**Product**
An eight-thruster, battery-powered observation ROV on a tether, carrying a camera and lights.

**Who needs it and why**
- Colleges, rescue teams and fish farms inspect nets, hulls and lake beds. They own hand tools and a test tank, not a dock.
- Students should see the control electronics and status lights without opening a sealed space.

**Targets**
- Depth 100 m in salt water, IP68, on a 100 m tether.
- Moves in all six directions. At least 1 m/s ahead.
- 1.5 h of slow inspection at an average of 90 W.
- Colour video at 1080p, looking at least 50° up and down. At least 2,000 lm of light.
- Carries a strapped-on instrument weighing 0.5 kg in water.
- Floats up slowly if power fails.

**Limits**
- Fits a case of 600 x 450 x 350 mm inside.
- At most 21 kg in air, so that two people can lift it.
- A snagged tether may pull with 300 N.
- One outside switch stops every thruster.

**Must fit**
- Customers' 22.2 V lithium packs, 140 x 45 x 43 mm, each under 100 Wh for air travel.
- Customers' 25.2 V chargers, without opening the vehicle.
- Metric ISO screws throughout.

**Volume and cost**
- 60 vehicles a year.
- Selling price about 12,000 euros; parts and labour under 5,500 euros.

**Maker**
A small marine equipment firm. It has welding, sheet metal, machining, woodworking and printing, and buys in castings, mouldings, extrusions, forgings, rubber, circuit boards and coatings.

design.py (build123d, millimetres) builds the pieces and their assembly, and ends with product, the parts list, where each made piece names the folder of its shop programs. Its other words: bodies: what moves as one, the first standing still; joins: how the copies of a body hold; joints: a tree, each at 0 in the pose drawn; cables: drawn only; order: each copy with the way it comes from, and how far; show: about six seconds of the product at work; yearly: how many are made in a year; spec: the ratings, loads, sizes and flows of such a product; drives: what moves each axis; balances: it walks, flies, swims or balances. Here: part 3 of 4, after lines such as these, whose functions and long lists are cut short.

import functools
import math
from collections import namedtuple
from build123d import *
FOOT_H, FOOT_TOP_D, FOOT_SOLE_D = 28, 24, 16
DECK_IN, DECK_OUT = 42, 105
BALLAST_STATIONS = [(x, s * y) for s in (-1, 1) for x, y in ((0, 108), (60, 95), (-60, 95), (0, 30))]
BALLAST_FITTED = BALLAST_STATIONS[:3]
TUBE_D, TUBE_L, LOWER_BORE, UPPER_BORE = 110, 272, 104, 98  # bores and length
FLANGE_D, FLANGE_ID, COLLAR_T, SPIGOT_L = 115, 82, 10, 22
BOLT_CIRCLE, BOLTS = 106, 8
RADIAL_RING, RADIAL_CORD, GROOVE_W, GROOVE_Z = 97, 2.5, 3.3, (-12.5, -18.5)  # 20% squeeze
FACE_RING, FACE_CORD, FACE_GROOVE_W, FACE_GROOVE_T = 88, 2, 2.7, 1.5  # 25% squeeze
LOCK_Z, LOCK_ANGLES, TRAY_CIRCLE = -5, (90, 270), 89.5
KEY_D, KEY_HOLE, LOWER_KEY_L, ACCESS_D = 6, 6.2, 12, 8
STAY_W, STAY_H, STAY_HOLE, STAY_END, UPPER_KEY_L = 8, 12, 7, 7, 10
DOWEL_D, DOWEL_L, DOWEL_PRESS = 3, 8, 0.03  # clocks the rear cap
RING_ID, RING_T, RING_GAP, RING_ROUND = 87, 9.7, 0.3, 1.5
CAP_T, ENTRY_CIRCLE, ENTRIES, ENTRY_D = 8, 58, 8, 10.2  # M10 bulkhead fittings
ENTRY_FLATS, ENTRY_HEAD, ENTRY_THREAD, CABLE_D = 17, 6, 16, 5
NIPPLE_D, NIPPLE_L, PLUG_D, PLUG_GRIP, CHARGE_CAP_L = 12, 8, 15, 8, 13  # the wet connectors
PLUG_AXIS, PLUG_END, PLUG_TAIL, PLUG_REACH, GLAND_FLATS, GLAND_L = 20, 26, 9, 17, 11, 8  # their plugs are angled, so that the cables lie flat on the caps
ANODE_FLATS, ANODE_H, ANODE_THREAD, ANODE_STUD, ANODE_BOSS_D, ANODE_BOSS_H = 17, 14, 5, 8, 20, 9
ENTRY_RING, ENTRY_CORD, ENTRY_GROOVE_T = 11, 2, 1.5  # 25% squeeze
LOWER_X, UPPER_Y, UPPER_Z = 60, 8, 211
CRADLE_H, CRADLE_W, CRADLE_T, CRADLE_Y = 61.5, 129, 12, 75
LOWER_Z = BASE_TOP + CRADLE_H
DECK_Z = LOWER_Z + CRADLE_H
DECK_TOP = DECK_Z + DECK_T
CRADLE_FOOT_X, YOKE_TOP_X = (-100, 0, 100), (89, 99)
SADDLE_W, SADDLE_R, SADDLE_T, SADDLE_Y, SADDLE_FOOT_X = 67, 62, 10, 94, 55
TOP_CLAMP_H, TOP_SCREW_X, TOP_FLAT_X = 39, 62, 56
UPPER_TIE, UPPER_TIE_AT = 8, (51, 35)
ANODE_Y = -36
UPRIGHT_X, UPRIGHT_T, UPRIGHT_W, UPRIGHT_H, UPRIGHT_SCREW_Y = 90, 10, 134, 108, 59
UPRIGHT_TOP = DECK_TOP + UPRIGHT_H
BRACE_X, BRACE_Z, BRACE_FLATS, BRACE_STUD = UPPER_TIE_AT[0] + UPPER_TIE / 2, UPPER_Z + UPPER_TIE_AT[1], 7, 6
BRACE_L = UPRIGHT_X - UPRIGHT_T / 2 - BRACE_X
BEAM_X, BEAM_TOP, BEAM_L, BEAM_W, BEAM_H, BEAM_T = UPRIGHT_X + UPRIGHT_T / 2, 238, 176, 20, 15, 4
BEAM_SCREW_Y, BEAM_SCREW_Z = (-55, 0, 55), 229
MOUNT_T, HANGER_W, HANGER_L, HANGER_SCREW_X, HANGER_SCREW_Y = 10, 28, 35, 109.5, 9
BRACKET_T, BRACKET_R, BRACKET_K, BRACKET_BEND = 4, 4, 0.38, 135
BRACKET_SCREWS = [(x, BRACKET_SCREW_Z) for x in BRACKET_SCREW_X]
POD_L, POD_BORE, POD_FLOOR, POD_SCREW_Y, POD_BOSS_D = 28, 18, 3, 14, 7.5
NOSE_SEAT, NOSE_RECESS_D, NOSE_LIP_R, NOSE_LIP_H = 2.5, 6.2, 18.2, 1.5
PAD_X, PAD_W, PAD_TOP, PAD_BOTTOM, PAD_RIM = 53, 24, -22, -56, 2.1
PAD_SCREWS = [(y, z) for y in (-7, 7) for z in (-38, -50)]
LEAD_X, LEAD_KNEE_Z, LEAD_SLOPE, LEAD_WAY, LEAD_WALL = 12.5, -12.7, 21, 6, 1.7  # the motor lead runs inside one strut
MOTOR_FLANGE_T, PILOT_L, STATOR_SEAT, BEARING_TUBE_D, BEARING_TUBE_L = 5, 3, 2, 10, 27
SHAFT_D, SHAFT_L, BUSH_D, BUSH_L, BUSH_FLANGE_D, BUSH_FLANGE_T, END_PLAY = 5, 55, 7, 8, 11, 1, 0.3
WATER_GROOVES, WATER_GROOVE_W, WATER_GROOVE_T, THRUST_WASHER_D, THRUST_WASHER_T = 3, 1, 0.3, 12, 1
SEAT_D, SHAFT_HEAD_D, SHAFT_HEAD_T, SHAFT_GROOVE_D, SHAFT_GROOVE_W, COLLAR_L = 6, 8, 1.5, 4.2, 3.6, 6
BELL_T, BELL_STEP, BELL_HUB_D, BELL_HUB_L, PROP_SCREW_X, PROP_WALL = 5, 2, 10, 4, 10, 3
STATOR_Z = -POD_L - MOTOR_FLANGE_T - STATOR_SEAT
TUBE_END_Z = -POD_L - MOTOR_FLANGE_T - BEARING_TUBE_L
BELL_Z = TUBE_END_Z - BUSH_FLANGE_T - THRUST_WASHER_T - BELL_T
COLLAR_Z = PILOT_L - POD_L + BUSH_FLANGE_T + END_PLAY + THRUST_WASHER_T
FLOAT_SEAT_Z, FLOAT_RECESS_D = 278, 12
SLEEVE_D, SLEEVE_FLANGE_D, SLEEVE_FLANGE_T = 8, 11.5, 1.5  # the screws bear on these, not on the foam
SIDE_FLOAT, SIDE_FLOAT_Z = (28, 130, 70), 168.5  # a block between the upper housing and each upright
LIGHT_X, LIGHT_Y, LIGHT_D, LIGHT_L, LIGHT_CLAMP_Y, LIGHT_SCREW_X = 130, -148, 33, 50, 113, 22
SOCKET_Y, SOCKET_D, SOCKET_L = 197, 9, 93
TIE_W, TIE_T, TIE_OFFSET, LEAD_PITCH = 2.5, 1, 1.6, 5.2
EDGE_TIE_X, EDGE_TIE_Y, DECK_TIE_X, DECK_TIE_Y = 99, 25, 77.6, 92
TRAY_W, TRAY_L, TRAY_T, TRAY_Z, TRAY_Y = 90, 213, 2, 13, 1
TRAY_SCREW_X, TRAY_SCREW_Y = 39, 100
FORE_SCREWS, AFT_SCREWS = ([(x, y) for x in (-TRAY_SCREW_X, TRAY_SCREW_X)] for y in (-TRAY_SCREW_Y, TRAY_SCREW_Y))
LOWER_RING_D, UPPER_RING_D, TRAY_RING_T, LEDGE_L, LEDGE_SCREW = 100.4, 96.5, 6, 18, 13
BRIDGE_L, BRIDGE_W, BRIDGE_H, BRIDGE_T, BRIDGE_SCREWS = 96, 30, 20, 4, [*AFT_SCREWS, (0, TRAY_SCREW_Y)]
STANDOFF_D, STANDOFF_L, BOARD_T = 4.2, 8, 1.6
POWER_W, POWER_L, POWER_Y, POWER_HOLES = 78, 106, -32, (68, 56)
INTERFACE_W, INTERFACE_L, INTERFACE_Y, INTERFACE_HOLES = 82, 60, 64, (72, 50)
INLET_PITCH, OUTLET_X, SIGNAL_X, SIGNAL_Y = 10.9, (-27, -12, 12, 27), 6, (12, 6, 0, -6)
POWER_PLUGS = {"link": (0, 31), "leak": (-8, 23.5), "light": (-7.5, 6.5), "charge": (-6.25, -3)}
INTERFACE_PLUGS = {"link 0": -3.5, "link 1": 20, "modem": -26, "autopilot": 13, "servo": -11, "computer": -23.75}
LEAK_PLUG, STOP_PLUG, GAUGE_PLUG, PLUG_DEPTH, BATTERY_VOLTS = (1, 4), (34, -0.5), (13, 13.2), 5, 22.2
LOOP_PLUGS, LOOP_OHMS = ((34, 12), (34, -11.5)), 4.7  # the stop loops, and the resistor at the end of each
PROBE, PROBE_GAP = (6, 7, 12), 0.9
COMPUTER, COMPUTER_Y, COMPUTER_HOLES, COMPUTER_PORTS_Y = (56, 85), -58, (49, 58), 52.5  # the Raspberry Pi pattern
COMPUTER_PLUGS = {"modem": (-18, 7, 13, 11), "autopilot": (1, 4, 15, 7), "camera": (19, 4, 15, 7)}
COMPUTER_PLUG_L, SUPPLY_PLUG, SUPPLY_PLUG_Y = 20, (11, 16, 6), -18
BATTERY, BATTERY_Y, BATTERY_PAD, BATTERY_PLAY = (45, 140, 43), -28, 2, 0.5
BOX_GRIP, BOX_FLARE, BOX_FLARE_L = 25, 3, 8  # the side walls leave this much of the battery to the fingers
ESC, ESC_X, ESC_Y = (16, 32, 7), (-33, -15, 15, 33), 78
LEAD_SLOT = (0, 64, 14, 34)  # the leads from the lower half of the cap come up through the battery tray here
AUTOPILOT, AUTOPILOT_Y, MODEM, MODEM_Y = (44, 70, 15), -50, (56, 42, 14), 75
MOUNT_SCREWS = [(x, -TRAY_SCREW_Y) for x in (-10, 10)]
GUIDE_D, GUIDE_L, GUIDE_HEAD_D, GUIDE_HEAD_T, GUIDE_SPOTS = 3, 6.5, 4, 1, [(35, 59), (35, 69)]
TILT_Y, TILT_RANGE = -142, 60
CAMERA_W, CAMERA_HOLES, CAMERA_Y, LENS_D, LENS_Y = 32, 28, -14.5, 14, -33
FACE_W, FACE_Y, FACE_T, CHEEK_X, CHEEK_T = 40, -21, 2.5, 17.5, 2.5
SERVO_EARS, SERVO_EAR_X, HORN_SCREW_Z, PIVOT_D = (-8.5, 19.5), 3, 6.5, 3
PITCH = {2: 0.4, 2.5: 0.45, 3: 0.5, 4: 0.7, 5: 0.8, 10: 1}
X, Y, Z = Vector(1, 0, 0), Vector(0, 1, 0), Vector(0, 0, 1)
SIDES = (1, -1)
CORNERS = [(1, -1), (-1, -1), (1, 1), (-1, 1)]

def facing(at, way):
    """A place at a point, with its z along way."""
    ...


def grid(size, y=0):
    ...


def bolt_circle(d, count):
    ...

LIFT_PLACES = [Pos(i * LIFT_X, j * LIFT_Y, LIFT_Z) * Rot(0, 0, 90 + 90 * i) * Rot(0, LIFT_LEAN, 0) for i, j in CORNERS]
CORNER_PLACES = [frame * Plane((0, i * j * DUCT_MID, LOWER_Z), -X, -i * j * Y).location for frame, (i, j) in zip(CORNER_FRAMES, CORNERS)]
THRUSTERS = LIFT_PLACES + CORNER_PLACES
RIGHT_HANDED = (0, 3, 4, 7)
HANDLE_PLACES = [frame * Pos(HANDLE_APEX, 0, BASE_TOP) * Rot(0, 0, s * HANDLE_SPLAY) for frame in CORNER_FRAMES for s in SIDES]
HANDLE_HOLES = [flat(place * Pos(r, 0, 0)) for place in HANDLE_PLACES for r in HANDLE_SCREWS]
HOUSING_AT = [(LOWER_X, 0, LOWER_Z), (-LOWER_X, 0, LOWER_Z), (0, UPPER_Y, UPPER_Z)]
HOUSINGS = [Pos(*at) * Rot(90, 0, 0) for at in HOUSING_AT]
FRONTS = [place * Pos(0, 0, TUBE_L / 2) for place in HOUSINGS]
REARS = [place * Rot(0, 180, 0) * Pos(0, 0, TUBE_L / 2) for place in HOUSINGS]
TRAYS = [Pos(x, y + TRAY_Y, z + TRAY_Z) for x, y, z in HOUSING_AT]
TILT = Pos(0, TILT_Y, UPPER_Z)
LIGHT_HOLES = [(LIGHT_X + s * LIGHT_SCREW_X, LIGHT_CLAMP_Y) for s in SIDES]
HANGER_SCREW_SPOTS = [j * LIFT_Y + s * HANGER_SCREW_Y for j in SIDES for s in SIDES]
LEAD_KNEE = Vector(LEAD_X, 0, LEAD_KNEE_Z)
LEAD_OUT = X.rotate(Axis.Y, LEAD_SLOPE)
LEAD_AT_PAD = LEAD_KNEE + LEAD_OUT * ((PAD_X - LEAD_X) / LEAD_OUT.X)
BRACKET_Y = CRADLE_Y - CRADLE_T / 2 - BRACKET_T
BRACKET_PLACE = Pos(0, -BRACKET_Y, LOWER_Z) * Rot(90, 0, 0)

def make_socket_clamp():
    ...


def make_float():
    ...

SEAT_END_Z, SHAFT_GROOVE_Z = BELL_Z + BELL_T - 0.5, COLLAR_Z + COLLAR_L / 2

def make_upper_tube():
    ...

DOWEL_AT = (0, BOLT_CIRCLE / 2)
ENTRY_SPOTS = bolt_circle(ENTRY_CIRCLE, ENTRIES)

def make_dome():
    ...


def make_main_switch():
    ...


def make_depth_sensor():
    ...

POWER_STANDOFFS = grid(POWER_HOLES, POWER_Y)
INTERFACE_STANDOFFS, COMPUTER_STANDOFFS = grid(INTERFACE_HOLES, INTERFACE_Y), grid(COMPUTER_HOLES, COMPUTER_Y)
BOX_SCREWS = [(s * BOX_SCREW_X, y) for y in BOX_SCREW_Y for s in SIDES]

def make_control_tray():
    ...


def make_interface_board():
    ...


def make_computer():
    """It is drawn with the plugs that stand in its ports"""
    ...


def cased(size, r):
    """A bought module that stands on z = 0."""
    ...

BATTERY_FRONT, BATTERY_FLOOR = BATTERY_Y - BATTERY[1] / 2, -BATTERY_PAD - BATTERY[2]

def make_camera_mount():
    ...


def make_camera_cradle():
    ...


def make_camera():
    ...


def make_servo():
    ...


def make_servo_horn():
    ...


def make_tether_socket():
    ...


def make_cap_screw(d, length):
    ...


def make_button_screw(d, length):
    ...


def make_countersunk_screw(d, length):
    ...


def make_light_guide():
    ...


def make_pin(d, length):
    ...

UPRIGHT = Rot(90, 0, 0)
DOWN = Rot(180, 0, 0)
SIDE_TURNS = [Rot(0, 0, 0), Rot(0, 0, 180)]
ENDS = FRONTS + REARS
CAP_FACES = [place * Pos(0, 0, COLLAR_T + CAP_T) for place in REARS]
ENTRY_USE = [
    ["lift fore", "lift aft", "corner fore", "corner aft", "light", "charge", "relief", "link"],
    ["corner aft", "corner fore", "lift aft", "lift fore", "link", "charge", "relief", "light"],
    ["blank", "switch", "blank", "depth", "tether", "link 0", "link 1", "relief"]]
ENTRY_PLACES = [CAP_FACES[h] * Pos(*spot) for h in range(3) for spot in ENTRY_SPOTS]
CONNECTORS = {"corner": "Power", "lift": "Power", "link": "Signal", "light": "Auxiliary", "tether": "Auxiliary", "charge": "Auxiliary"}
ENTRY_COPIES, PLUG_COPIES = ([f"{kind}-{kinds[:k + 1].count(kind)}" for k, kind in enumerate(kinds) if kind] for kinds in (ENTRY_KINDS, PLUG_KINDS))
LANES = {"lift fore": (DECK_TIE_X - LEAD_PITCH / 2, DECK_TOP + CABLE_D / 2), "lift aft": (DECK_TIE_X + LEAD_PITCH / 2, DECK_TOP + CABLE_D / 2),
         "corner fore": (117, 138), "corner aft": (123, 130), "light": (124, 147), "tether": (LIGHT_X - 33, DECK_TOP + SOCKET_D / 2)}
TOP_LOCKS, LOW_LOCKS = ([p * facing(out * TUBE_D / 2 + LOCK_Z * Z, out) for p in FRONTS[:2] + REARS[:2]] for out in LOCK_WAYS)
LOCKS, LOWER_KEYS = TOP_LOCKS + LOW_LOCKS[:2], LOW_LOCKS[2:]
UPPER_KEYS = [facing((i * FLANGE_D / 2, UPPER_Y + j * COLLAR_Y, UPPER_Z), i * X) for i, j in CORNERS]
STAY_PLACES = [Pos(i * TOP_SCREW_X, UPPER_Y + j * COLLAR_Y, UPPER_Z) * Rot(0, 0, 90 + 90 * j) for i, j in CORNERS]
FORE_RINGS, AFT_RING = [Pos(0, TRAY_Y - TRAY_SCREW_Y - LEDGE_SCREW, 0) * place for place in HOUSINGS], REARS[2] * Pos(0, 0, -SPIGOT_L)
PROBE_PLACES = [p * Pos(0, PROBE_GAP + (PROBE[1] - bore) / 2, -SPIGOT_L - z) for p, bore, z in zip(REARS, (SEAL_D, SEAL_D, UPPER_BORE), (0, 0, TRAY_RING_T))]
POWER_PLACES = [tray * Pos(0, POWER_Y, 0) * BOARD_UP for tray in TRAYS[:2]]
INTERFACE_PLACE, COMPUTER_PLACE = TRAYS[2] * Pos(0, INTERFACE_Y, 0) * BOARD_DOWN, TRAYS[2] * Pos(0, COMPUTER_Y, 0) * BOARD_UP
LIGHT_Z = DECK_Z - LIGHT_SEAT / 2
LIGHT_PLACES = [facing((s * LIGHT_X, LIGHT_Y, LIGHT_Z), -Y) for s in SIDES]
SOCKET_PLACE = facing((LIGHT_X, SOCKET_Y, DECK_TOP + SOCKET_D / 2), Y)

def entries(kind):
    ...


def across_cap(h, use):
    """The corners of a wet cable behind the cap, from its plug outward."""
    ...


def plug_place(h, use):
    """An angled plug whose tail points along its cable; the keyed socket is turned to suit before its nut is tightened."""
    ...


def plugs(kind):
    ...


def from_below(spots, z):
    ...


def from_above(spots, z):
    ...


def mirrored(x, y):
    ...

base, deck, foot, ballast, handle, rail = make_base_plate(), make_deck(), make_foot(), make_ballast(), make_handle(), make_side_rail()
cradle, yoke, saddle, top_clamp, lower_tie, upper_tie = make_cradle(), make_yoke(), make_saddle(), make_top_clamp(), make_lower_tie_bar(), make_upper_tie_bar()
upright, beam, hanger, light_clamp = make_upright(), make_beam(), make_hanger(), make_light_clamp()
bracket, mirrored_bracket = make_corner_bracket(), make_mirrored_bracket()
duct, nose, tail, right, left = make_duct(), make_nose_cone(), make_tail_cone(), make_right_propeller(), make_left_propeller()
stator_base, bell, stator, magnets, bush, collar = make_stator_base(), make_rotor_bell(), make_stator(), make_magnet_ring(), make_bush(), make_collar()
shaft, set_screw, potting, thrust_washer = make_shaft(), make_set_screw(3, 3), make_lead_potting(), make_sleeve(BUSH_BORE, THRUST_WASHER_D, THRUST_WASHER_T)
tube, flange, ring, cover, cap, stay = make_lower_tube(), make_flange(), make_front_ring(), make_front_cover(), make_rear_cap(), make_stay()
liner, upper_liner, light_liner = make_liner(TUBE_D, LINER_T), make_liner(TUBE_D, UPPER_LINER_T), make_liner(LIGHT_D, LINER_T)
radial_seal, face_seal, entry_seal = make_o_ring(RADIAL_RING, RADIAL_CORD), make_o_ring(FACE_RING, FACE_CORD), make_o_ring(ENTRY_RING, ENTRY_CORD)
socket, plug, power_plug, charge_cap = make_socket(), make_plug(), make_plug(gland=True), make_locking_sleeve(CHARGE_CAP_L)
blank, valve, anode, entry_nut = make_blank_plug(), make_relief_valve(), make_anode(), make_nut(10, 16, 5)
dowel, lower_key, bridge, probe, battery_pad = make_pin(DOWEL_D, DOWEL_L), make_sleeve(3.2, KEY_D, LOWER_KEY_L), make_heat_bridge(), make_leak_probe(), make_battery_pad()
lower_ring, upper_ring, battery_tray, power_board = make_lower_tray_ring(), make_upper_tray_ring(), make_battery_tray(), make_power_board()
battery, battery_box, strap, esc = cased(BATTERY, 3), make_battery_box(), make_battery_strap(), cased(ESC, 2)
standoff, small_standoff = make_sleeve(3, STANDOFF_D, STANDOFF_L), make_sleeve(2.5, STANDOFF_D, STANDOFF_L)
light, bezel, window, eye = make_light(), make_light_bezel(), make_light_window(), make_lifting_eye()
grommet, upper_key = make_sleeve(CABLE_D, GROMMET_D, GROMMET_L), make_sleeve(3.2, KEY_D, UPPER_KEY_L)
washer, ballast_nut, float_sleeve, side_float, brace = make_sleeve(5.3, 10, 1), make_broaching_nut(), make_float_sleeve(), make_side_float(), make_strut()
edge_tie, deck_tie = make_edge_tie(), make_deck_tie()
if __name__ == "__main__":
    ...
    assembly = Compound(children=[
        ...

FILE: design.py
        *[p * handle for p in HANDLE_PLACES],  # Handle
        *[p * make_button_screw(4, 10) for p in from_below(HANDLE_HOLES, FOOT_H)],  # Handle foot screw
        *[p * make_button_screw(4, 10) for p in from_above(HANDLE_HOLES, DECK_TOP)],  # Handle top screw
        *[turn * Pos(0, 0, DECK_Z) * deck for turn in SIDE_TURNS],  # Deck
        *[p * make_button_screw(4, 10) for x in YOKE_TOP_X for p in from_above(mirrored(x, CRADLE_Y), DECK_TOP)],  # Deck screw
        *[Pos(0, s * SADDLE_Y, UPPER_Z) * UPRIGHT * saddle for s in SIDES],  # Saddle
        *[p * make_button_screw(4, 12) for p in from_below(mirrored(SADDLE_FOOT_X, SADDLE_Y), DECK_Z)],  # Saddle screw
        *[p * stay for p in STAY_PLACES],  # Stay
        *[Pos(0, s * SADDLE_Y, UPPER_Z) * UPRIGHT * top_clamp for s in SIDES],  # Top clamp
        *[p * make_cap_screw(4, 55) for p in from_above(mirrored(TOP_SCREW_X, SADDLE_Y), UPPER_Z + TOP_CLAMP_H)],  # Top clamp screw
        *[Pos(s * UPPER_TIE_AT[0], 0, UPPER_Z + UPPER_TIE_AT[1]) * upper_tie for s in SIDES],  # Upper tie bar
        *[facing((i * UPPER_TIE_AT[0], j * (SADDLE_Y + SADDLE_T / 2), UPPER_Z + UPPER_TIE_AT[1]), j * Y) * make_button_screw(3, 16) for i, j in CORNERS],  # Upper tie screw
        *[turn * Pos(UPRIGHT_X, 0, DECK_TOP) * Rot(0, 0, 90) * UPRIGHT * upright for turn in SIDE_TURNS],  # Upright
        *[p * make_button_screw(4, 12) for p in from_below(mirrored(UPRIGHT_X, UPRIGHT_SCREW_Y), DECK_Z)],  # Upright screw
        *[turn * Plane((BRACE_X, s * UPRIGHT_SCREW_Y, BRACE_Z), Y, X).location * brace for turn in SIDE_TURNS for s in SIDES],  # Strut
        *[turn * facing((BEAM_X, s * UPRIGHT_SCREW_Y, BRACE_Z), X) * make_countersunk_screw(4, 16) for turn in SIDE_TURNS for s in SIDES],  # Strut screw
        *[Pos(s * (UPRIGHT_X - (UPRIGHT_T + SIDE_FLOAT[0]) / 2), 0, SIDE_FLOAT_Z + SIDE_FLOAT[2] / 2) * side_float for s in SIDES],  # Side float
        *[turn * Pos(BEAM_X, 0, BEAM_TOP) * DOWN * beam for turn in SIDE_TURNS],  # Beam
        *[turn * facing((BEAM_X + BEAM_T, y, BEAM_SCREW_Z), X) * make_button_screw(4, 12) for turn in SIDE_TURNS for y in BEAM_SCREW_Y],  # Beam screw
        *[p * hanger for p in LIFT_PLACES],  # Hanger
        *[Pos(i * HANGER_SCREW_X, y, BEAM_TOP) * make_button_screw(4, 10) for i in SIDES for y in HANGER_SCREW_SPOTS],  # Hanger screw
        *[p * facing(LEAD_AT_PAD + 1.6 * LEAD_OUT, LEAD_OUT) * grommet for p in LIFT_PLACES],  # Grommet
        *[turn * BRACKET_PLACE * bracket for turn in SIDE_TURNS],  # Corner bracket
        *[turn * BRACKET_PLACE * mirrored_bracket for turn in SIDE_TURNS],  # Mirrored bracket
        *[facing((i * x, j * BRACKET_Y, LOWER_Z + z), -j * Y) * make_button_screw(4, 12) for i, j in CORNERS for x, z in BRACKET_SCREWS],  # Bracket screw
        Location() * make_float(),  # Float-1
        *[p * float_sleeve for p in from_above(mirrored(UPRIGHT_X, UPRIGHT_SCREW_Y), FLOAT_SEAT_Z)],  # Float sleeve
        *[p * make_cap_screw(5, 20) for p in from_above(mirrored(UPRIGHT_X, UPRIGHT_SCREW_Y), FLOAT_SEAT_Z + SLEEVE_FLANGE_T)],  # Float screw
        *[Pos(s * UPRIGHT_X, 0, UPRIGHT_TOP) * eye for s in SIDES],  # Lifting eye
        *[turn * Pos(0, s * EDGE_TIE_Y, DECK_TOP) * edge_tie for turn in SIDE_TURNS for s in SIDES],  # Edge tie
        *[Pos(s * DECK_TIE_X, DECK_TIE_Y, DECK_TOP) * deck_tie for s in SIDES],  # Deck tie

        *[p * duct for p in THRUSTERS],  # Duct
        *[p * nose for p in THRUSTERS],  # Nose cone
        *[p * tail for p in THRUSTERS],  # Tail cone
        *[p * right for k, p in enumerate(THRUSTERS) if k in RIGHT_HANDED],  # Right propeller
        *[p * left for k, p in enumerate(THRUSTERS) if k not in RIGHT_HANDED],  # Left propeller
        *[p * stator_base for p in THRUSTERS],  # Stator base
        *[p * Pos(0, 0, STATOR_Z) * stator for p in THRUSTERS],  # Stator
        *[p * end * bush for p in THRUSTERS for end in (Pos(0, 0, PILOT_L - POD_L), Pos(0, 0, TUBE_END_Z) * DOWN)],  # Bush
        *[p * bell for p in THRUSTERS],  # Rotor bell
        *[p * Pos(0, 0, BELL_Z + BELL_T - BELL_STEP) * magnets for p in THRUSTERS],  # Magnet ring
        *[p * shaft for p in THRUSTERS],  # Shaft
        *[p * Pos(0, 0, z) * thrust_washer for p in THRUSTERS for z in (COLLAR_Z - THRUST_WASHER_T, BELL_Z + BELL_T)],  # Thrust washer
        *[p * Pos(0, 0, COLLAR_Z) * collar for p in THRUSTERS],  # Shaft collar
        *[p * facing((SHAFT_GROOVE_D / 2 + 3, 0, SHAFT_GROOVE_Z), X) * set_screw for p in THRUSTERS],  # Collar screw
        *[p * Pos(s * PROP_SCREW_X, 0, BELL_Z - PROP_WALL) * DOWN * make_button_screw(3, 8) for p in THRUSTERS for s in SIDES],  # Propeller screw
        *[p * Pos(0, s * POD_SCREW_Y, NOSE_SEAT) * make_cap_screw(3, 35) for p in THRUSTERS for s in SIDES],  # Motor screw
        *[p * facing((PAD_X + MOUNT_T, y, z), X) * make_button_screw(3, 16) for p in LIFT_PLACES for y, z in PAD_SCREWS],  # Long pad screw

        *[p * facing((PAD_X + BRACKET_T, y, z), X) * make_button_screw(3, 12) for p in CORNER_PLACES for y, z in PAD_SCREWS],  # Pad screw
        *[p * potting for p in THRUSTERS],  # Lead potting

        *[p * tube for p in HOUSINGS[:2]],  # Lower tube
        HOUSINGS[2] * make_upper_tube(),  # Upper tube-1
        *[facing((x, s * CRADLE_Y, z), Y) * liner for x, _, z in HOUSING_AT[:2] for s in SIDES],  # Liner
        *[facing((0, s * SADDLE_Y, UPPER_Z), Y) * upper_liner for s in SIDES],  # Upper liner
        *[p * flange for p in ENDS],  # Flange
        *[p * Pos(0, 0, z) * radial_seal for p in ENDS for z in GROOVE_Z],  # Radial O-ring
        *[p * Pos(0, 0, COLLAR_T - FACE_GROOVE_T / 2) * face_seal for p in ENDS],  # Face O-ring
        *[p * make_button_screw(3, 8) for p in LOCKS],  # Lock screw
        *[p * lower_key for p in LOWER_KEYS],  # Lower key sleeve
        *[p * Pos(0, 0, LOWER_KEY_L) * make_button_screw(3, 20) for p in LOWER_KEYS],  # Lower key screw
        *[p * upper_key for p in UPPER_KEYS],  # Upper key sleeve
        *[p * Pos(0, 0, UPPER_KEY_L) * make_button_screw(3, 16) for p in UPPER_KEYS],  # Upper key screw
        *[p * Pos(0, 0, COLLAR_T) * cover for p in FRONTS[:2]],  # Front cover
        FRONTS[2] * Pos(0, 0, COLLAR_T) * make_dome(),  # Dome-1
        *[p * Pos(0, 0, COLLAR_T + RING_GAP) * ring for p in FRONTS],  # Front ring
        *[p * Pos(x, y, COLLAR_T + RING_GAP + RING_T) * make_button_screw(3, 16) for p in FRONTS for x, y in bolt_circle(BOLT_CIRCLE, BOLTS)],  # Ring screw
        *[p * Pos(0, 0, COLLAR_T) * cap for p in REARS],  # Rear cap
        *[p * Pos(*DOWEL_AT, COLLAR_T - DOWEL_L / 2) * dowel for p in REARS],  # Cap dowel
        *[p * Pos(x, y) * make_button_screw(3, 16) for p in CAP_FACES for x, y in bolt_circle(BOLT_CIRCLE, BOLTS)],  # Cap screw
        *[p * socket for p in entries("Power socket")],  # Power socket
        *[p * socket for p in entries("Signal socket")],  # Signal socket
        *[p * socket for p in entries("Auxiliary socket")],  # Auxiliary socket
        *[p * power_plug for p in plugs("Power plug")],  # Power plug
        *[p * plug for p in plugs("Signal plug")],  # Signal plug
        *[p * plug for p in plugs("Auxiliary plug")],  # Auxiliary plug
        *[p * charge_cap for p in entries("Charge cap")],  # Charge cap
        *[p * blank for p in entries("Blanking plug")],  # Blanking plug
        *[p * valve for p in entries("Relief valve")],  # Relief valve
        *[p * Pos(0, 0, ANODE_BOSS_H) * anode for p in CAP_FACES],  # Anode
        *[facing((0, s * (CRADLE_Y + CRADLE_T / 2), LOWER_Z + ANODE_Y), s * Y) * anode for s in SIDES],  # Anode
        entries("Main switch")[0] * make_main_switch(),  # Main switch-1
        entries("Depth sensor")[0] * make_depth_sensor(),  # Depth sensor-1
        *[p * Pos(0, 0, ENTRY_GROOVE_T / 2) * entry_seal for p in ENTRY_PLACES],  # Penetrator O-ring
        *[p * Pos(0, 0, -CAP_T) * DOWN * entry_nut for p in ENTRY_PLACES],  # Penetrator nut
        *[p * probe for p in PROBE_PLACES],  # Leak probe

        *[p * lower_ring for p in FORE_RINGS[:2]],  # Lower tray ring
        *[p * upper_ring for p in (AFT_RING, FORE_RINGS[2])],  # Upper tray ring
        *[AFT_RING * Pos(s * TRAY_CIRCLE / 2, 0, -TRAY_RING_T) * DOWN * make_button_screw(3, 12) for s in SIDES],  # Tray ring screw
        *[p * Pos(0, TRAY_SCREW_Y + LEDGE_SCREW, 0) * DOWN * bridge for p in TRAYS[:2]],  # Heat bridge
        *[p * Pos(s * TRAY_CIRCLE / 2, 0, -SPIGOT_L - BRIDGE_T) * DOWN * make_button_screw(3, 10) for p in REARS[:2] for s in SIDES],  # Bridge screw
        *[p * Pos(x, y, TRAY_T) * make_button_screw(3, 6) for p in TRAYS[:2] for x, y in BRIDGE_SCREWS],  # Bridge tray screw
        *[p * battery_tray for p in TRAYS[:2]],  # Battery tray
        TRAYS[2] * make_control_tray(),  # Control tray-1
        *[p * Pos(x, y, TRAY_T) * make_button_screw(3, 10) for p in TRAYS for x, y in FORE_SCREWS],  # Tray screw
        *[TRAYS[2] * Pos(x, y, TRAY_T) * make_button_screw(3, 10) for x, y in AFT_SCREWS],  # Tray screw
        *[p * battery_box for p in TRAYS[:2]],  # Battery box
        *[p * Pos(x, y, TRAY_T) * make_button_screw(3, 10) for p in TRAYS[:2] for x, y in BOX_SCREWS],  # Box screw
        *[p * Pos(0, BATTERY_Y + BOX_GRIP / 2, -BATTERY_PAD) * battery_pad for p in TRAYS[:2]],  # Battery pad
        *[p * Pos(0, BATTERY_Y, BATTERY_FLOOR) * battery for p in TRAYS[:2]],  # Battery
        *[p * strap for p in TRAYS[:2]],  # Battery strap
        *[p * Pos(x, ESC_Y, TRAY_T) * esc for p in TRAYS[:2] for x in ESC_X],  # Speed controller
        *[p * power_board for p in POWER_PLACES],  # Power board
        INTERFACE_PLACE * make_interface_board(),  # Interface board-1
        *[p * Pos(x, y) * standoff for p in TRAYS[:2] for x, y in POWER_STANDOFFS],  # Standoff
        *[TRAYS[2] * Pos(x, y, TRAY_T) * DOWN * standoff for x, y in INTERFACE_STANDOFFS],  # Standoff
        *[p * Pos(x, y, BOARD_T) * make_button_screw(3, 8) for p in POWER_PLACES for x, y in grid(POWER_HOLES)],  # Board screw
        *[INTERFACE_PLACE * Pos(x, y, BOARD_T) * make_button_screw(3, 8) for x, y in grid(INTERFACE_HOLES)],  # Board screw
        COMPUTER_PLACE * make_computer(),  # Computer-1
        *[TRAYS[2] * Pos(x, y) * small_standoff for x, y in COMPUTER_STANDOFFS],  # Computer standoff
        *[COMPUTER_PLACE * Pos(x, y, BOARD_T) * make_button_screw(2.5, 6) for x, y in grid(COMPUTER_HOLES)],  # Computer screw
        TRAYS[2] * Pos(0, AUTOPILOT_Y, 0) * Rot(0, 180, 0) * cased(AUTOPILOT, 6),  # Autopilot-1
        TRAYS[2] * Pos(0, MODEM_Y, TRAY_T) * cased(MODEM, 2),  # Tether modem-1
        *[TRAYS[2] * Pos(x, y, TRAY_T) * make_light_guide() for x, y in GUIDE_SPOTS],  # Light guide

        TILT * make_camera_mount(),  # Camera mount-1
        *[TRAYS[2] * Pos(x, y, TRAY_T) * make_button_screw(3, 10) for x, y in MOUNT_SCREWS],  # Mount screw
        TILT * make_servo(),  # Tilt servo-1
        *[TILT * facing((SERVO_EAR_X + 2, y, 0), X) * make_cap_screw(2, 8) for y in SERVO_EARS],  # Servo screw
        TILT * make_servo_horn(),  # Servo horn-1
        TILT * make_camera_cradle(),  # Camera cradle-1
        *[TILT * facing((CHEEK_X + CHEEK_T, 0, s * HORN_SCREW_Z), X) * make_cap_screw(2, 5) for s in SIDES],  # Horn screw
        TILT * facing((4.5 - CHEEK_X, 0, 0), -X) * make_pin(PIVOT_D, 8),  # Pivot pin-1
        TILT * make_camera(),  # Camera-1
        *[TILT * facing((x, CAMERA_Y, z), Y) * make_cap_screw(2, 6) for x, z in grid((CAMERA_HOLES,) * 2)],  # Camera screw

        *[p * light for p in LIGHT_PLACES],  # Light
        *[p * Pos(0, 0, -2) * bezel for p in LIGHT_PLACES],  # Light bezel
        *[p * Pos(0, 0, -2) * window for p in LIGHT_PLACES],  # Light window
        *[facing((s * LIGHT_X, -LIGHT_CLAMP_Y, LIGHT_Z), Y) * light_liner for s in SIDES],  # Light liner
        *[Pos(s * LIGHT_X, -LIGHT_CLAMP_Y, DECK_Z) * UPRIGHT * light_clamp for s in SIDES],  # Light clamp
        *[Pos(s * x, -y, DECK_TOP) * make_button_screw(4, 12) for s in SIDES for x, y in LIGHT_HOLES],  # Light screw
        SOCKET_PLACE * make_tether_socket(),  # Tether socket-1
        Pos(LIGHT_X, LIGHT_CLAMP_Y, DECK_TOP) * Rot(-90, 0, 0) * make_socket_clamp(),  # Socket clamp-1
        *[p * make_button_screw(4, 12) for p in from_below(LIGHT_HOLES, DECK_Z)],  # Socket screw
    ])


# ---------------------------------------------------------------- order of assembly

def some(name, count, k=0):
    """The names of the k-th set of count copies."""
    return [f"{name}-{count * k + n + 1}" for n in range(count)]


def way(place, v):
    return [round(c, 5) for c in (place * Pos(v)).position - place.position]


def put(copies, side=None, travel=30):
    step = {"put": [copies] if isinstance(copies, str) else copies}
    return step if side is None else {**step, "from": list(side), "travel": travel}


def group(name, *steps):
    return {"group": name, "steps": list(steps)}


THRUSTER_NAMES = [f"{kind} {end} {side}" for kind in ("vertical", "horizontal") for end in ("fore", "aft") for side in ("port", "starboard")]
HANDS = ["Right propeller" if k in RIGHT_HANDED else "Left propeller" for k in range(len(THRUSTERS))]
PROPELLERS = [f"{hand}-{HANDS[:k + 1].count(hand)}" for k, hand in enumerate(HANDS)]
THRUSTER_MOUNTS = [*some("Hanger", 4), "Corner bracket-1", "Mirrored bracket-1", "Mirrored bracket-2", "Corner bracket-2"]
LINERS = [some("Liner", 2), some("Liner", 2, 1), some("Upper liner", 2)]


def thruster_steps(k):
    """The stator comes with a plain lead. Its free end is threaded through base, duct, mount and grommet as each goes on, and the pad is potted; only then is its plug wired on.
    To change a stator or a duct, the plug is unsoldered and the potting dug out."""
    n, place = k + 1, THRUSTERS[k]
    nose, tail, pad = way(place, Z), way(place, -Z), way(place, X)
    (front_bush, rear_bush), (front_washer, rear_washer) = some("Bush", 2, k), some("Thrust washer", 2, k)
    return [
        group(f"rotor {n}", put(f"Rotor bell-{n}"), put(f"Shaft-{n}", tail, 70), put(rear_washer, nose, 60), put(f"Magnet ring-{n}", nose, 70),
              put(PROPELLERS[k], tail, 50), put(some("Propeller screw", 2, k), tail)),
        group(f"motor {n}", put(f"Stator base-{n}"), put(f"Stator-{n}", tail, 40), put(front_bush, nose), put(rear_bush, tail), put(f"@rotor {n}", tail, 60),
              put(front_washer, nose), put(f"Shaft collar-{n}", nose), put(f"Collar screw-{n}", pad)),
        group(f"thruster {n}", put(f"Duct-{n}"), put(f"@motor {n}", tail, 70), put(f"Nose cone-{n}", nose), put(some("Motor screw", 2, k), nose, 60), put(f"Tail cone-{n}", tail, 70),
              put(THRUSTER_MOUNTS[k], pad), put(some("Pad screw" if k >= 4 else "Long pad screw", 4, k % 4), pad), *[put(f"Grommet-{n}", way(place, LEAD_OUT))] * (k < 4),
              {"put": [f"Lead potting-{n}"], "in_place": "poured"})]


def housing_steps(h):
    n, front, rear = h + 1, h, h + 3
    holes = range(len(ENTRY_SPOTS) * h, len(ENTRY_SPOTS) * n)
    probe = put(f"Leak probe-{n}", -Y)
    if h < 2:
        tray = [put(f"Battery tray-{n}"), put(some("Standoff", 4, h), -Z), put(f"Battery pad-{n}", -Z), put(f"Battery box-{n}", -Z), put(some("Box screw", 4, h), Z),
                put(some("Speed controller", 4, h), Z), put(f"Power board-{n}", Z), put(some("Board screw", 4, h), Z), put(f"Lower tray ring-{n}", -Y, 90)]
        carrier = [put(f"Heat bridge-{n}", -Y), put(some("Bridge screw", 2, h), -Y), probe, put(f"@tray {n}", -Y), put(some("Bridge tray screw", len(BRIDGE_SCREWS), h), Z)]
    else:
        tray = [put("Control tray-1"), put(some("Standoff", 4, 2), Z), put(some("Computer standoff", 4), -Z), put(some("Light guide", 2), Z), put(["Interface board-1", "Autopilot-1"], -Z), put(some("Board screw", 4, 2), -Z),
                put(["Computer-1", "Tether modem-1"], Z), put(some("Computer screw", 4), Z), put("@camera head", -Z), put(some("Mount screw", 2), Z), put("Upper tray ring-2", -Y, 90)]
        carrier = [put("Upper tray ring-1", -Y), put(some("Tray ring screw", 2), -Y), probe, put(f"@tray {n}", -Y), put(some("Tray screw", 2, 3), Z)]
    aft_liner, fore_liner = LINERS[h]
    return [
        group(f"tray {n}", *tray, put(some("Tray screw", 2, h), Z)),
        group(f"cap {n}", put(f"Rear cap-{n}"), put([f"Penetrator O-ring-{k + 1}" for k in holes], Y), put([ENTRY_COPIES[k] for k in holes], Y), put([f"Penetrator nut-{k + 1}" for k in holes], -Y),
              put(f"Anode-{n}", Y)),
        group(f"rear end {n}", put(f"Flange-{rear + 1}"), put(f"Cap dowel-{n}", Y), put(some("Radial O-ring", 2, rear), -Y), *carrier,
              put(f"Face O-ring-{rear + 1}", Y), put(f"@cap {n}", Y), put(some("Cap screw", BOLTS, h), Y)),
        group(f"front end {n}", put(f"Flange-{front + 1}"), put(some("Radial O-ring", 2, front), Y), put(f"Face O-ring-{n}", -Y), put(f"Front cover-{n}" if h < 2 else "Dome-1", -Y),
              put(f"Front ring-{n}", -Y, 60), put(some("Ring screw", BOLTS, h), -Y)),
        group(f"housing {n}", put(f"Lower tube-{n}" if h < 2 else "Upper tube-1"), put(aft_liner, Y, 80), put(fore_liner, -Y, 80), put(f"@rear end {n}", Y, 340),
              put(f"Lock screw-{n + 2}", Z) if h < 2 else put("@front end 3", -Y, 80))]


def end_screws(name):
    screws = some(name, 4)
    return put(screws[:2], -Y), put(screws[2:], Y)


ORDER = [
    *[step for k in range(len(THRUSTERS)) for step in thruster_steps(k)],
    group("camera", put("Camera cradle-1"), put("Camera-1", Y), put(some("Camera screw", 4), Y)),
    group("camera head", put("Camera mount-1"), put(["Tilt servo-1", "Servo horn-1"], X), put(some("Servo screw", 2), X), put("@camera", -Y), put(some("Horn screw", 2), X), put("Pivot pin-1", -X)),
    *[step for h in range(3) for step in housing_steps(h)],
    group("cradles", put("Cradle-1"), put(some("Lower tie bar", 2), -Y), put("Cradle-2", -Y), *end_screws("Lower tie screw"), put("Anode-4", Y), put("Anode-5", -Y)),
    group("top clamps", put("Top clamp-1"), put(some("Upper tie bar", 2), -Y), put("Top clamp-2", -Y), *end_screws("Upper tie screw"),
          *[put(some("Strut", 2, k), s * X) for k, s in enumerate(SIDES)]),
    *[group(f"light {n}", put([f"{name}-{n}" for name in ("Light", "Light bezel", "Light window")]), put(f"Light liner-{n}", Y)) for n in (1, 2)],
    group("decks", put("Deck-1"), put(some("Saddle", 2), Z), put("Deck-2", -Z), put(some("Saddle screw", 4), -Z), put(some("Upright", 2), Z), put(some("Upright screw", 4), -Z), put(some("Side float", 2), Z, 110),
          put("@light 1", -Z), put("@light 2", -Z), put(some("Light clamp", 2), -Z), put(some("Light screw", 4), Z),
          put("Tether socket-1", Z), put("Socket clamp-1", Z), put(some("Socket screw", 2), -Z)),
    put("Base plate-1"), put(some("Ballast nut", len(BALLAST_STATIONS)), Z), put(some("Foot", 4), -Z), put(some("Foot screw", 4), Z),
    put(some("Side rail", 2), Z), put(some("Rail screw", 4), -Z), put("@cradles", Z), put(some("Cradle screw", 6), -Z),
    *[step for k, (i, j) in enumerate(CORNERS) for step in (put(f"@thruster {k + 5}", i * X, 120), put(some("Bracket screw", 2, k), -j * Y))],
    put("@housing 1", Z, 80), put("@housing 2", Z, 80), put(some("Lower key sleeve", 2), -Z), put(some("Lower key screw", 2), -Z),
    put(some("Yoke", 2), Z, 80), put("Tow bar-1", Z, 50), put("Tether eye-1", Y), put(some("Yoke screw", 4) + some("Yoke middle screw", 2), Z, 80),
    *[put(f"Handle-{k + 1}", way(place, X), 80) for k, place in enumerate(HANDLE_PLACES)], put(some("Handle foot screw", 16), -Z),
    put("@decks", Z, 60), put(some("Deck screw", 8) + some("Handle top screw", 16), Z),
    # The control tray is drawn out aft with its flange, once the float, the plugs and the two key screws at the stern are off
    put("@housing 3", Z, 130), put(some("Stay", 4), Z), *[put(f"Upper key {part}-{k + 1}", i * X) for k, (i, j) in enumerate(CORNERS) for part in ("sleeve", "screw")],
    put("@top clamps", Z, 80), put(some("Top clamp screw", 4), Z, 60),
    *[step for k, s in enumerate(SIDES) for step in (put(some("Strut screw", 2, k), s * X), put(f"Beam-{k + 1}", s * X), put(some("Beam screw", 3, k), s * X))],
    *[put(f"@thruster {k + 1}", i * X, 80) for k, (i, j) in enumerate(CORNERS)], put(some("Hanger screw", 8), Z),
    put(PLUG_COPIES, Y), {"put": some("Edge tie", 4) + some("Deck tie", 2), "in_place": "tied"},
    put(some("Lifting eye", 2), Z), put("Float-1", Z, 130), put(some("Float sleeve", 4), Z, 50), put(some("Float screw", 4), Z, 50),
    # The batteries go in last. They are charged in place; to change one, two lock screws come out and the front end is jacked off whole
    *[step for h in range(2) for step in (put(f"Battery-{h + 1}", -Y, 260), {"put": [f"Battery strap-{h + 1}"], "in_place": "threaded"},
                                          put(f"@front end {h + 1}", -Y, 80), put(f"Lock screw-{h + 1}", Z, 12), put(f"Lock screw-{len(TOP_LOCKS) + h + 1}", -Z))],
    *[put(some(name, len(BALLAST_FITTED)), -Z) for name in ("Ballast", "Ballast washer", "Ballast screw")]]


# ---------------------------------------------------------------- cables
# A cable of several cores is drawn as one, and its dry plugs as part of it

def bent(corners, d, body="frame"):
    """Points and directions along straight runs that are joined by bends of a little over three diameters."""
    corners = [Vector(c) for c in corners]
    ways = [(b - a).normalized() for a, b in zip(corners, corners[1:])]
    radius, points = 3.2 * d, [(corners[0], ways[0])]
    for corner, before, after in zip(corners[1:], ways, ways[1:]):
        half = math.radians(before.get_angle(after)) / 2
        bend = [(corner - before * radius * math.tan(half), before), (corner + (after - before).normalized() * radius * (1 / math.cos(half) - 1), (before + after).normalized()),
                (corner + after * radius * math.tan(half), after)]
        points += [p for p in bend[::1 if half > 0.3 else 2] if (p[0] - points[-1][0]).length > 1.5]
    points = [p for p in points if (p[0] - corners[-1]).length > 1.5] + [(corners[-1], ways[-1])]
    return [[body, [round(v, 2) for v in at], [round(v, 4) for v in along]] for at, along in points]


def cable(d, corners, place=Location(), colour="black"):
    return {"d": d, "finish": f"{colour} rubber", "through": bent([(place * Pos(Vector(c))).position for c in corners], d)}


def entry_at(h, use):
    """x and z of a fitting, from the housing's axis."""
    x, z = ENTRY_SPOTS[ENTRY_USE[h].index(use)]
    return -x, z


def into_cap(h, use):
    """The last corners of a wet cable: across the cap, and into its plug."""
    reach = PLUG_REACH + GLAND_L * (CONNECTORS[use.split()[0]] == "Power")
    return [*across_cap(h, use)[::-1], (plug_place(h, use) * Pos(reach, 0, PLUG_AXIS)).position]


def from_cap(h, use, straight=10):
    """The first two corners of a dry lead, in the tray's frame."""
    x, z = entry_at(h, use)
    y = TUBE_L / 2 + COLLAR_T + CAP_T - ENTRY_THREAD - TRAY_Y
    return [(x, y, z - TRAY_Z), (x, y - straight, z - TRAY_Z)]


def along_lane(y, h, use):
    """From y aft along its lane to the cap of lower housing h, by way of the deck's edge if it is tied there."""
    x, z = LANES[use]
    corners = [(x, y, z)]
    if use in TIED:
        height, reach = TIED[use]
        corners += [(DECK_OUT + CABLE_D / 2, s * reach, height) for s in (-1, 1)] + [(x, reach + 26, z)]
    return [*[(SIDES[h] * u, v, w) for u, v, w in corners], *into_cap(h, use)]


# Height and half length of the runs along the deck's edge
TIED = {"light": (DECK_TOP - CABLE_D / 2, EDGE_TIE_Y + 13), "corner fore": (DECK_TOP - CABLE_D / 2 - LEAD_PITCH, EDGE_TIE_Y + 7)}


def thruster_lead(k):
    place, (i, j) = THRUSTERS[k], CORNERS[k % 4]
    use = f"{'lift' if k < 4 else 'corner'} {'fore' if j < 0 else 'aft'}"
    start, knee, pad = ((place * Pos(p)).position for p in (Vector(LEAD_X, 0, STATOR_Z), LEAD_KNEE, LEAD_AT_PAD))
    out = (pad - knee).normalized()
    clear = pad + out * ((i * LANES[use][0] - pad.X) / out.X if k < 4 else 17)
    # A horizontal thruster's lead leans aft as it rises, past the yoke's ear
    return cable(CABLE_D, [start, knee, clear, *along_lane(clear.Y + 22 * (k >= 4), SIDES.index(i), use)])


def wet_cables():
    tail, (lane, deck) = SOCKET_Y - SOCKET_L, LANES["tether"]
    return [
        *[thruster_lead(k) for k in range(len(THRUSTERS))],
        *[cable(CABLE_D, [(s * LIGHT_X, LIGHT_Y + LIGHT_L, LIGHT_Z), (s * LIGHT_X, LIGHT_Y + LIGHT_L + 20, LIGHT_Z), *along_lane(0, h, "light")[1:]]) for h, s in enumerate(SIDES)],
        *[cable(CABLE_D, [*into_cap(h, "link")[::-1], *into_cap(2, f"link {h}")]) for h in range(2)],
        cable(CABLE_D, [(LIGHT_X, tail, deck), (LIGHT_X, tail - 20, deck), (lane, tail - 20, deck), *into_cap(2, "tether")])]


def battery_housing_leads(h):
    front, rear, top = POWER_Y - POWER_L / 2 + PLUG_DEPTH, POWER_Y + POWER_L / 2 - PLUG_DEPTH, STANDOFF_L + BOARD_T
    nose, tail, esc_z, plug_z = ESC_Y - ESC[1] / 2, ESC_Y + ESC[1] / 2, TRAY_T + ESC[2] / 2 + 0.5, top + 2.5
    turn, slot_y = front - 42, LEAD_SLOT[1]
    leads = [cable(4.8, [(x, BATTERY_FRONT, -18), (x, turn, -18), (x, turn, top + 5), (x, front, top + 5)], TRAYS[h], colour) for x, colour in ((-INLET_PITCH / 2, "red"), (INLET_PITCH / 2, "black"))]
    for use, x, outlet, signal in zip(ENTRY_USE[h], ESC_X, OUTLET_X, SIGNAL_Y):
        leads += [
            cable(4, [*from_cap(h, use, 5), (0.85 * x, tail + 23, esc_z), (0.85 * x, tail, esc_z)], TRAYS[h], "blue"),
            *[cable(2.4, [(outlet + u, rear - 3, plug_z), (outlet + u, rear + 22, plug_z), (x + u, nose - 8, esc_z), (x + u, nose, esc_z)], TRAYS[h], colour) for u, colour in ((2.5, "red"), (-2.5, "black"))],
            cable(1.6, [(SIGNAL_X, POWER_Y + signal, top + 2), (SIGNAL_X, POWER_Y + signal, 28 - signal / 3), (x / 2, rear + 4, 31), (x, nose + 4, 19), (x, nose + 4, TRAY_T + ESC[2])], TRAYS[h], "white")]
    # These come up through the tray's slot and run forward over the board, which leaves the battery's sides free
    probe = TRAYS[h].inverse() * PROBE_PLACES[h] * Pos(0, 0, -PROBE[2])
    for use, d, lane, y, z in (("link", 3, -SIDES[h] * 2, slot_y - 2, 26), ("light", 2.5, SIDES[h] * 2, slot_y - 7, 22), ("charge", 2.5, 0, slot_y + 5, 33), ("leak", 1.5, 0, slot_y - 13, 18.5)):
        start = [tuple(probe.position)] if use == "leak" else from_cap(h, use)
        low, (u, v) = start[0][2], POWER_PLUGS[use]
        leads.append(cable(d, [*start, (lane, y + 18, low), (lane, y, low), (lane, y, z), (lane, rear + 8, z), (u, POWER_Y + v + 14, z), (u, POWER_Y + v, z), (u, POWER_Y + v, top + 2)], TRAYS[h]))
    return leads


def control_housing_leads():
    front, rear, face = INTERFACE_Y - INTERFACE_L / 2 + PLUG_DEPTH, INTERFACE_Y + INTERFACE_L / 2 - PLUG_DEPTH, TRAY_T - STANDOFF_L - BOARD_T
    plug_z, box_z, pilot_z, low = face - 2.5, TRAY_T + MODEM[2] / 2, -AUTOPILOT[2] / 2, -23
    plug = {name: -x for name, x in INTERFACE_PLUGS.items()}
    leak, stop, gauge, *loops = ((-x, INTERFACE_Y + y) for x, y in (LEAK_PLUG, STOP_PLUG, GAUGE_PLUG, *LOOP_PLUGS))
    port = {name: (x, COMPUTER_Y + COMPUTER_PORTS_Y + COMPUTER_PLUG_L, STANDOFF_L + BOARD_T + z) for name, (x, z, *_) in COMPUTER_PLUGS.items()}
    supply = (COMPUTER[0] + SUPPLY_PLUG[0]) / 2, COMPUTER_Y + SUPPLY_PLUG_Y + SUPPLY_PLUG[1] / 2, STANDOFF_L + SUPPLY_PLUG[2] / 2
    modem_front, modem_rear, pilot_rear = MODEM_Y - MODEM[1] / 2, MODEM_Y + MODEM[1] / 2, AUTOPILOT_Y + AUTOPILOT[1] / 2
    tilt_y, probe = TILT_Y - UPPER_Y - TRAY_Y, (TRAYS[2].inverse() * PROBE_PLACES[2] * Pos(0, 0, -PROBE[2])).position

    def pair(use, shift, by, spot, z):
        """A pair of a stop loop, from the side of its fitting by one corner to its socket, which it reaches from that depth."""
        return [*[Vector(c) + shift for c in from_cap(2, use)], by, (spot[0], rear - 3, z), (*spot, z), (*spot, face - 2)]

    def down(name, z):
        """From a USB plug down through the tray's slot."""
        x, y, high = port[name]
        return [(x, y, high), (x, y + 10, high), (x, y + 10, z)]

    # The camera's lead lies in a loose bow, which gives the 25 mm that the tilt takes
    bow = [(x, tilt_y + y, -41) for x, y in ((19, 130), (-22, 112), (-22, 86), (12, 72), (0, 52), (0, 45))]
    usb = cable(3, [*down("camera", -41), *bow], TRAYS[2])
    loop = [(TILT * Pos(0, y, z)).position for y, z in ((CAMERA_Y + 10, -28), (CAMERA_Y - BOARD_T / 2, -28), (CAMERA_Y - BOARD_T / 2, -CAMERA_W / 2))]
    usb["through"] += bent(loop, 3, "camera")
    return [usb, *[cable(d, corners, TRAYS[2], colour) for d, colour, corners in [
        *[(3, "black", [*from_cap(2, link), (plug[link], rear + 15, plug_z), (plug[link], rear, plug_z)]) for link in ("link 0", "link 1")],
        (3, "yellow", [*from_cap(2, "tether"), (0, modem_rear + 12, box_z), (0, modem_rear, box_z)]),
        (1.4, "red", pair("switch", -X, (-28, rear + 24, -23), (stop[0], stop[1] + 2), -23)), (1.4, "red", pair("switch", X, (-26, rear + 24, -26), (stop[0], stop[1] - 2), -26)),
        (1.4, "orange", pair("link 0", -2.5 * Z, (-20, rear + 10, -32), loops[0], -20)), (1.4, "orange", pair("link 1", -2.5 * Z, (-24, rear + 14, -38), loops[1], -29)),
        (2, "red", [(plug["modem"], rear, plug_z), (plug["modem"], rear + 16, plug_z), (16, rear + 16, box_z), (16, modem_rear, box_z)]),
        (3, "blue", [port["modem"], (port["modem"][0], port["modem"][1] + 12, port["modem"][2]), (port["modem"][0], modem_front - 10, box_z), (port["modem"][0], modem_front, box_z)]),
        (3, "grey", [(plug["autopilot"], front, plug_z), (plug["autopilot"], pilot_rear, plug_z)]),
        (1.5, "grey", [(*gauge, face - 2), (*gauge, low), (gauge[0], pilot_rear - 9, low), (gauge[0], pilot_rear - 9, -AUTOPILOT[2])]),
        (3, "black", [*down("autopilot", pilot_z), (port["autopilot"][0], pilot_rear, pilot_z)]),
        (2.5, "red", [(plug["computer"], front, plug_z), (plug["computer"], front - 15, plug_z), (supply[0], front - 15, supply[2]), supply]),
        *[(1.2, colour, [(plug["servo"] + pin, front, plug_z), (plug["servo"] + pin, front - 12, plug_z), (plug["servo"] + pin, front - 32, -29), (plug["servo"] + pin, tilt_y + 70, -29),
                         (pin - 8, tilt_y + 30, -29), (pin - 8, tilt_y + 14, -29), (pin - 8, tilt_y + 14, -TRAY_Z - 6)]) for colour, pin in (("brown", 2), ("red", 0), ("orange", -2))],
        (2, "white", [*from_cap(2, "depth"), (31, rear + 14, low), (31, pilot_rear + 20, low), (17, pilot_rear + 2, low), (17, pilot_rear - 9, low), (17, pilot_rear - 9, -AUTOPILOT[2])]),
        (1.5, "white", [tuple(probe), (*leak, probe.Z), (*leak, face - 2)])]]]


# Supply rails
#   22.2 V, 50 A rated and 69 A peak, one in each lower housing: battery, XT90 lead, and on the power board two branches for two thrusters each,
#     each with a 30 A fuse (25 A rated; it bears the 35 A peak for minutes), a MOSFET switch and a shunt
#   22.2 V, 1 A in the upper housing: either power board through its 2 A fuse, its link cable and a diode on the interface board
#   5 V, 5 A: the converter on the interface board, for computer, camera, autopilot, depth sensor, leak probe and servo
#   3.3 V standby on each power board, for its stop loop: 10 mA running, 55 uA switched off
#   25.2 V, 2 A from the charger: each lower cap's charge socket, through a 3 A fuse and a diode that keeps its pins dead
# Drives and inputs
#   Stop: each power board has its own loop, by two cores of its link, a 4.7 ohm resistor and one pole of the main switch in the upper cap. Its MOSFETs are on
#     only while the loop measures 2.7 to 7.5 ohms: an open switch, a parted or crushed link and sea water across the cores (30 ohms or more) all cut the drives
#   Each thruster (12 A, 17 A peak): its own 30 A speed controller on an XT30 lead, a three-core lead by a 20 A wet connector, and PWM from the autopilot by loom, link and signal lead
#   Each light (0.7 A): a three-core lead from its side's power board, with a 2 A fuse and PWM from the link
#   Each battery's voltage and current: by its link and the interface board to the autopilot's two battery inputs
#   Tilt servo: a three-core lead from the interface board. Camera and autopilot: USB from the computer
#   Status lights: two on the interface board's upper side, its own and one that the autopilot drives by a core of its loom
#   Depth sensor: I2C lead to the autopilot. Tether: two cores to the modem, then Ethernet to the computer
#   Three leak probes: two cores each to the housing's own board, and the links' LEAK core to the autopilot
CABLES = [*wet_cables(), *battery_housing_leads(0), *battery_housing_leads(1), *control_housing_leads()]

ALLOY, BLACK, BLUE, STAINLESS = "aluminium 6061-T6", "#252526 paint", "#2440b0 plastic", "stainless steel 316"
ANODISED = "black anodised"
MOTOR = "frameless flooded outrunner motor 2820, 9 teeth 12 poles, 22.2 V 270 W 12 A, sensorless"
SERVO = "micro servo with potentiometer, metal gears, 5 V 0.2 N m"
LIGHT = "subsea LED light 1200 lm, 12-28 V 15 W, PWM dimmed"
THRUST = 64  # newtons, each
POLES = {"Power": "3 poles 20 A", "Signal": "12 poles 2 A", "Auxiliary": "3 poles 5 A"}
# How each kind of plug ends its cable, and its grams
ENDING = {"Power": (f"field-wired, with solder cups and a gland for {CABLE_D} mm cable, 30 bar", 7), "Signal": ("moulded on its lead", 5), "Auxiliary": ("moulded on its lead", 5)}


def thread(male, d, pitch, start, end):
    return {"male": male, "d": d, "pitch": pitch, "from": [0, 0, start], "to": [0, 0, end]}


M10_STUD = [thread(True, 10, PITCH[10], 0, -ENTRY_THREAD)]
NIPPLE, SLEEVE = [thread(True, NIPPLE_D, 1, ENTRY_HEAD, ENTRY_HEAD + NIPPLE_L)], [thread(False, NIPPLE_D, 1, ENTRY_HEAD + 1, ENTRY_HEAD + NIPPLE_L)]


def made(name, material, finish):
    return {name: {"folder": name.lower().replace(" ", "_"), "material": material, "finish": finish}}


def screws(size, *names):
    return {name: {"bought": size, "material": STAINLESS, "finish": "stainless steel"} for name in names}


def unit(name, sold_as, finish, grams, **more):
    return {name: {"bought": sold_as, "finish": finish, "grams": grams, **more}}


def seal(name, bore, cord):
    return {name: {"bought": f"ORING {bore}x{cord}", "material": "rubber NBR"}}


product = {
    "name": "Observation class underwater ROV, eight thrusters",
    "yearly": 60,
    "balances": True,
    "pieces": {
        **made("Base plate", "phenolic laminate", "#1c1c1e plastic"), **made("Deck", "phenolic laminate", "#1c1c1e plastic"),
        **made("Foot", "acetal (POM)", "black plastic"), **made("Ballast", STAINLESS, "stainless steel"),
        **made("Corner bracket", STAINLESS, BLACK), **made("Mirrored bracket", STAINLESS, BLACK),
        **made("Handle", STAINLESS, "stainless steel"), **made("Side rail", STAINLESS, "stainless steel"), **made("Shaft", STAINLESS, "stainless steel"),

        **{k: v for name in ("Cradle", "Yoke", "Saddle", "Stay", "Top clamp", "Lower tie bar", "Upper tie bar", "Tow bar", "Upright", "Beam", "Hanger", "Light clamp", "Socket clamp",
                             "Stator base", "Rotor bell", "Lower tube", "Flange", "Front cover", "Rear cap") for k, v in made(name, ALLOY, ANODISED).items()},
        **made("Front ring", ALLOY, "dark grey anodised aluminium"), **made("Upper tube", "acrylic", "clear"),
        **made("Float", "foam", "#2440b0 paint"), **made("Side float", "foam", BLACK),
        **made("Duct", "PBT-GF30", "#262624 plastic"), **made("Nose cone", "ASA", BLUE), **made("Tail cone", "ASA", BLUE),
        **made("Right propeller", "PA12", "black plastic"), **made("Left propeller", "PA12", "black plastic"),
        **{k: v for name in ("Lower tray ring", "Upper tray ring", "Battery box") for k, v in made(name, "PA12", "light grey plastic").items()},
        **made("Camera mount", "PA12", "black plastic"), **made("Camera cradle", "PA12", "white plastic"),
        **made("Battery tray", "aluminium 5052-H32", "aluminium"), **made("Control tray", "aluminium 5052-H32", "aluminium"), **made("Heat bridge", ALLOY, "aluminium"),
        **made("Power board", "FR4", "green"), **made("Interface board", "FR4", "green"),

        # Every wet thread in aluminium but the anodes' goes in with PTFE jointing paste. The screws of frame and thrusters have a nylon locking patch; those that open the housings have none
        **screws("ISO7380 M5x16", "Foot screw"), **screws("ISO7380 M5x20", "Ballast screw"), **screws("ISO4762 M5x20", "Float screw"), **screws("ISO7089 M5", "Ballast washer"),
        **screws("ISO7380 M4x10", "Handle foot screw", "Handle top screw", "Deck screw", "Hanger screw"), **screws("ISO10642 M4x16", "Strut screw"),
        **screws("ISO7380 M4x12", "Cradle screw", "Saddle screw", "Upright screw", "Beam screw", "Bracket screw", "Light screw", "Socket screw"),
        **screws("ISO7380 M4x20", "Lower tie screw"), **screws("ISO4762 M4x35", "Yoke screw"), **screws("ISO4762 M4x55", "Yoke middle screw", "Top clamp screw"),
        **screws("ISO7380 M3x6", "Bridge tray screw"), **screws("ISO7380 M3x8", "Board screw", "Propeller screw", "Lock screw"), **screws("ISO7380 M3x10", "Rail screw", "Bridge screw"),
        **screws("ISO7380 M3x12", "Tray ring screw"), **screws("ISO7380 M3x16", "Cap screw", "Ring screw", "Upper tie screw", "Upper key screw"),
        **screws("ISO7380 M3x20", "Lower key screw"), **screws("ISO4762 M3x35", "Motor screw"),
        **screws("ISO4026 M3x3", "Collar screw"), **screws("ISO7380 M2.5x6", "Computer screw"), **screws("ISO4762 M2x5", "Horn screw"),
        # These go into tapped plastic
        **screws("ISO7380 M3x16", "Long pad screw"), **screws("ISO7380 M3x12", "Pad screw"), **screws("ISO7380 M3x10", "Tray screw", "Box screw", "Mount screw"),
        **screws("ISO4762 M2x8", "Servo screw"), **screws("ISO4762 M2x6", "Camera screw"),
        **screws(f"ISO2338 {PIVOT_D}x8", "Pivot pin"), **screws(f"ISO2338 {DOWEL_D}x{DOWEL_L}", "Cap dowel"),
        "Penetrator nut": {"bought": "ISO4035 M10x1", "material": ALLOY, "finish": ANODISED},
        **screws("STANDOFF M3x8", "Standoff"), **screws("STANDOFF M2.5x8", "Computer standoff"),
        **seal("Radial O-ring", RADIAL_RING, RADIAL_CORD), **seal("Face O-ring", FACE_RING, FACE_CORD), **seal("Penetrator O-ring", ENTRY_RING, ENTRY_CORD),

        **unit("Stator", MOTOR, "#30343a plastic", 72), **unit("Magnet ring", MOTOR, "blackened steel", 54),
        **unit("Bush", "flanged plain bearing 5 x 7 x 8 of PPS compound for use under water, with water grooves, bore 5.06 when pressed in", "dark grey plastic", 0.3, material="PPS-GF40"),
        **unit("Thrust washer", "ground thrust washer 5 x 12 x 1, A4", "stainless steel", 0.7, material=STAINLESS),
        **unit("Shaft collar", "shaft collar DIN 705 A5, A4", "stainless steel", 2.6, material=STAINLESS, threads=[{"male": False, "d": 3, "pitch": 0.5, "from": [5, 0, 3], "to": [SHAFT_D / 2, 0, 3]}]),
        **{k: v for name in ("Lifting eye", "Tether eye") for k, v in unit(name, "eye bolt M5 x 10, A4", "stainless steel", 8, material=STAINLESS, threads=[thread(True, 5, PITCH[5], 0, -10)]).items()},
        **unit("Ballast nut", "knurled broaching nut M5 for laminates, A4", "stainless steel", 1.4, material=STAINLESS, threads=[thread(False, 5, PITCH[5], 3, -1.5)]),
        **unit("Strut", "hexagon spacer M4 x 30, male and female, A4", "stainless steel", 9.5, material=STAINLESS,
               threads=[thread(True, 4, PITCH[4], 0, -BRACE_STUD), thread(False, 4, PITCH[4], BRACE_L, BRACE_L - 2 * BRACE_STUD)]),
        **unit("Lower key sleeve", "spacer sleeve 3.2 x 6 x 12, A4", "stainless steel", 1.9, material=STAINLESS),
        **unit("Upper key sleeve", "spacer sleeve 3.2 x 6 x 10, A4", "stainless steel", 1.6, material=STAINLESS),
        **unit("Dome", "optical acrylic dome port 84 mm with flange, 100 m", "clear", 75, material="acrylic"),
        **unit("Liner", "ribbed EPDM band 110 x 10 x 1.5, 40 Shore A", "black rubber", 4.6, material="rubber EPDM"),
        **unit("Upper liner", "ribbed EPDM band 110 x 10 x 2.5, 40 Shore A, peroxide-cured, for acrylic", "black rubber", 7, material="rubber EPDM"),
        **unit("Light liner", "ribbed EPDM band 33 x 10 x 1.5, 40 Shore A", "black rubber", 1.4, material="rubber EPDM"),
        **unit("Grommet", "rubber cable grommet sleeve 5 x 8 x 13", "black rubber", 0.5, material="rubber EPDM"),
        **unit("Lead potting", "polyurethane potting compound, non-sag", "black rubber", 1.7, material="rubber"),
        **unit("Edge tie", "cable tie 2.5 x 80", "black plastic", 0.2, material="PA6", flexible=True), **unit("Deck tie", "cable tie 2.5 x 100", "black plastic", 0.2, material="PA6", flexible=True),
        **unit("Float sleeve", "flanged compression limiter for M5, 8 x 10, A4", "stainless steel", 3.2, material=STAINLESS),
        **unit("Battery pad", "self-adhesive foam pad 45 x 115 x 2", "black rubber", 2, material="foam"),
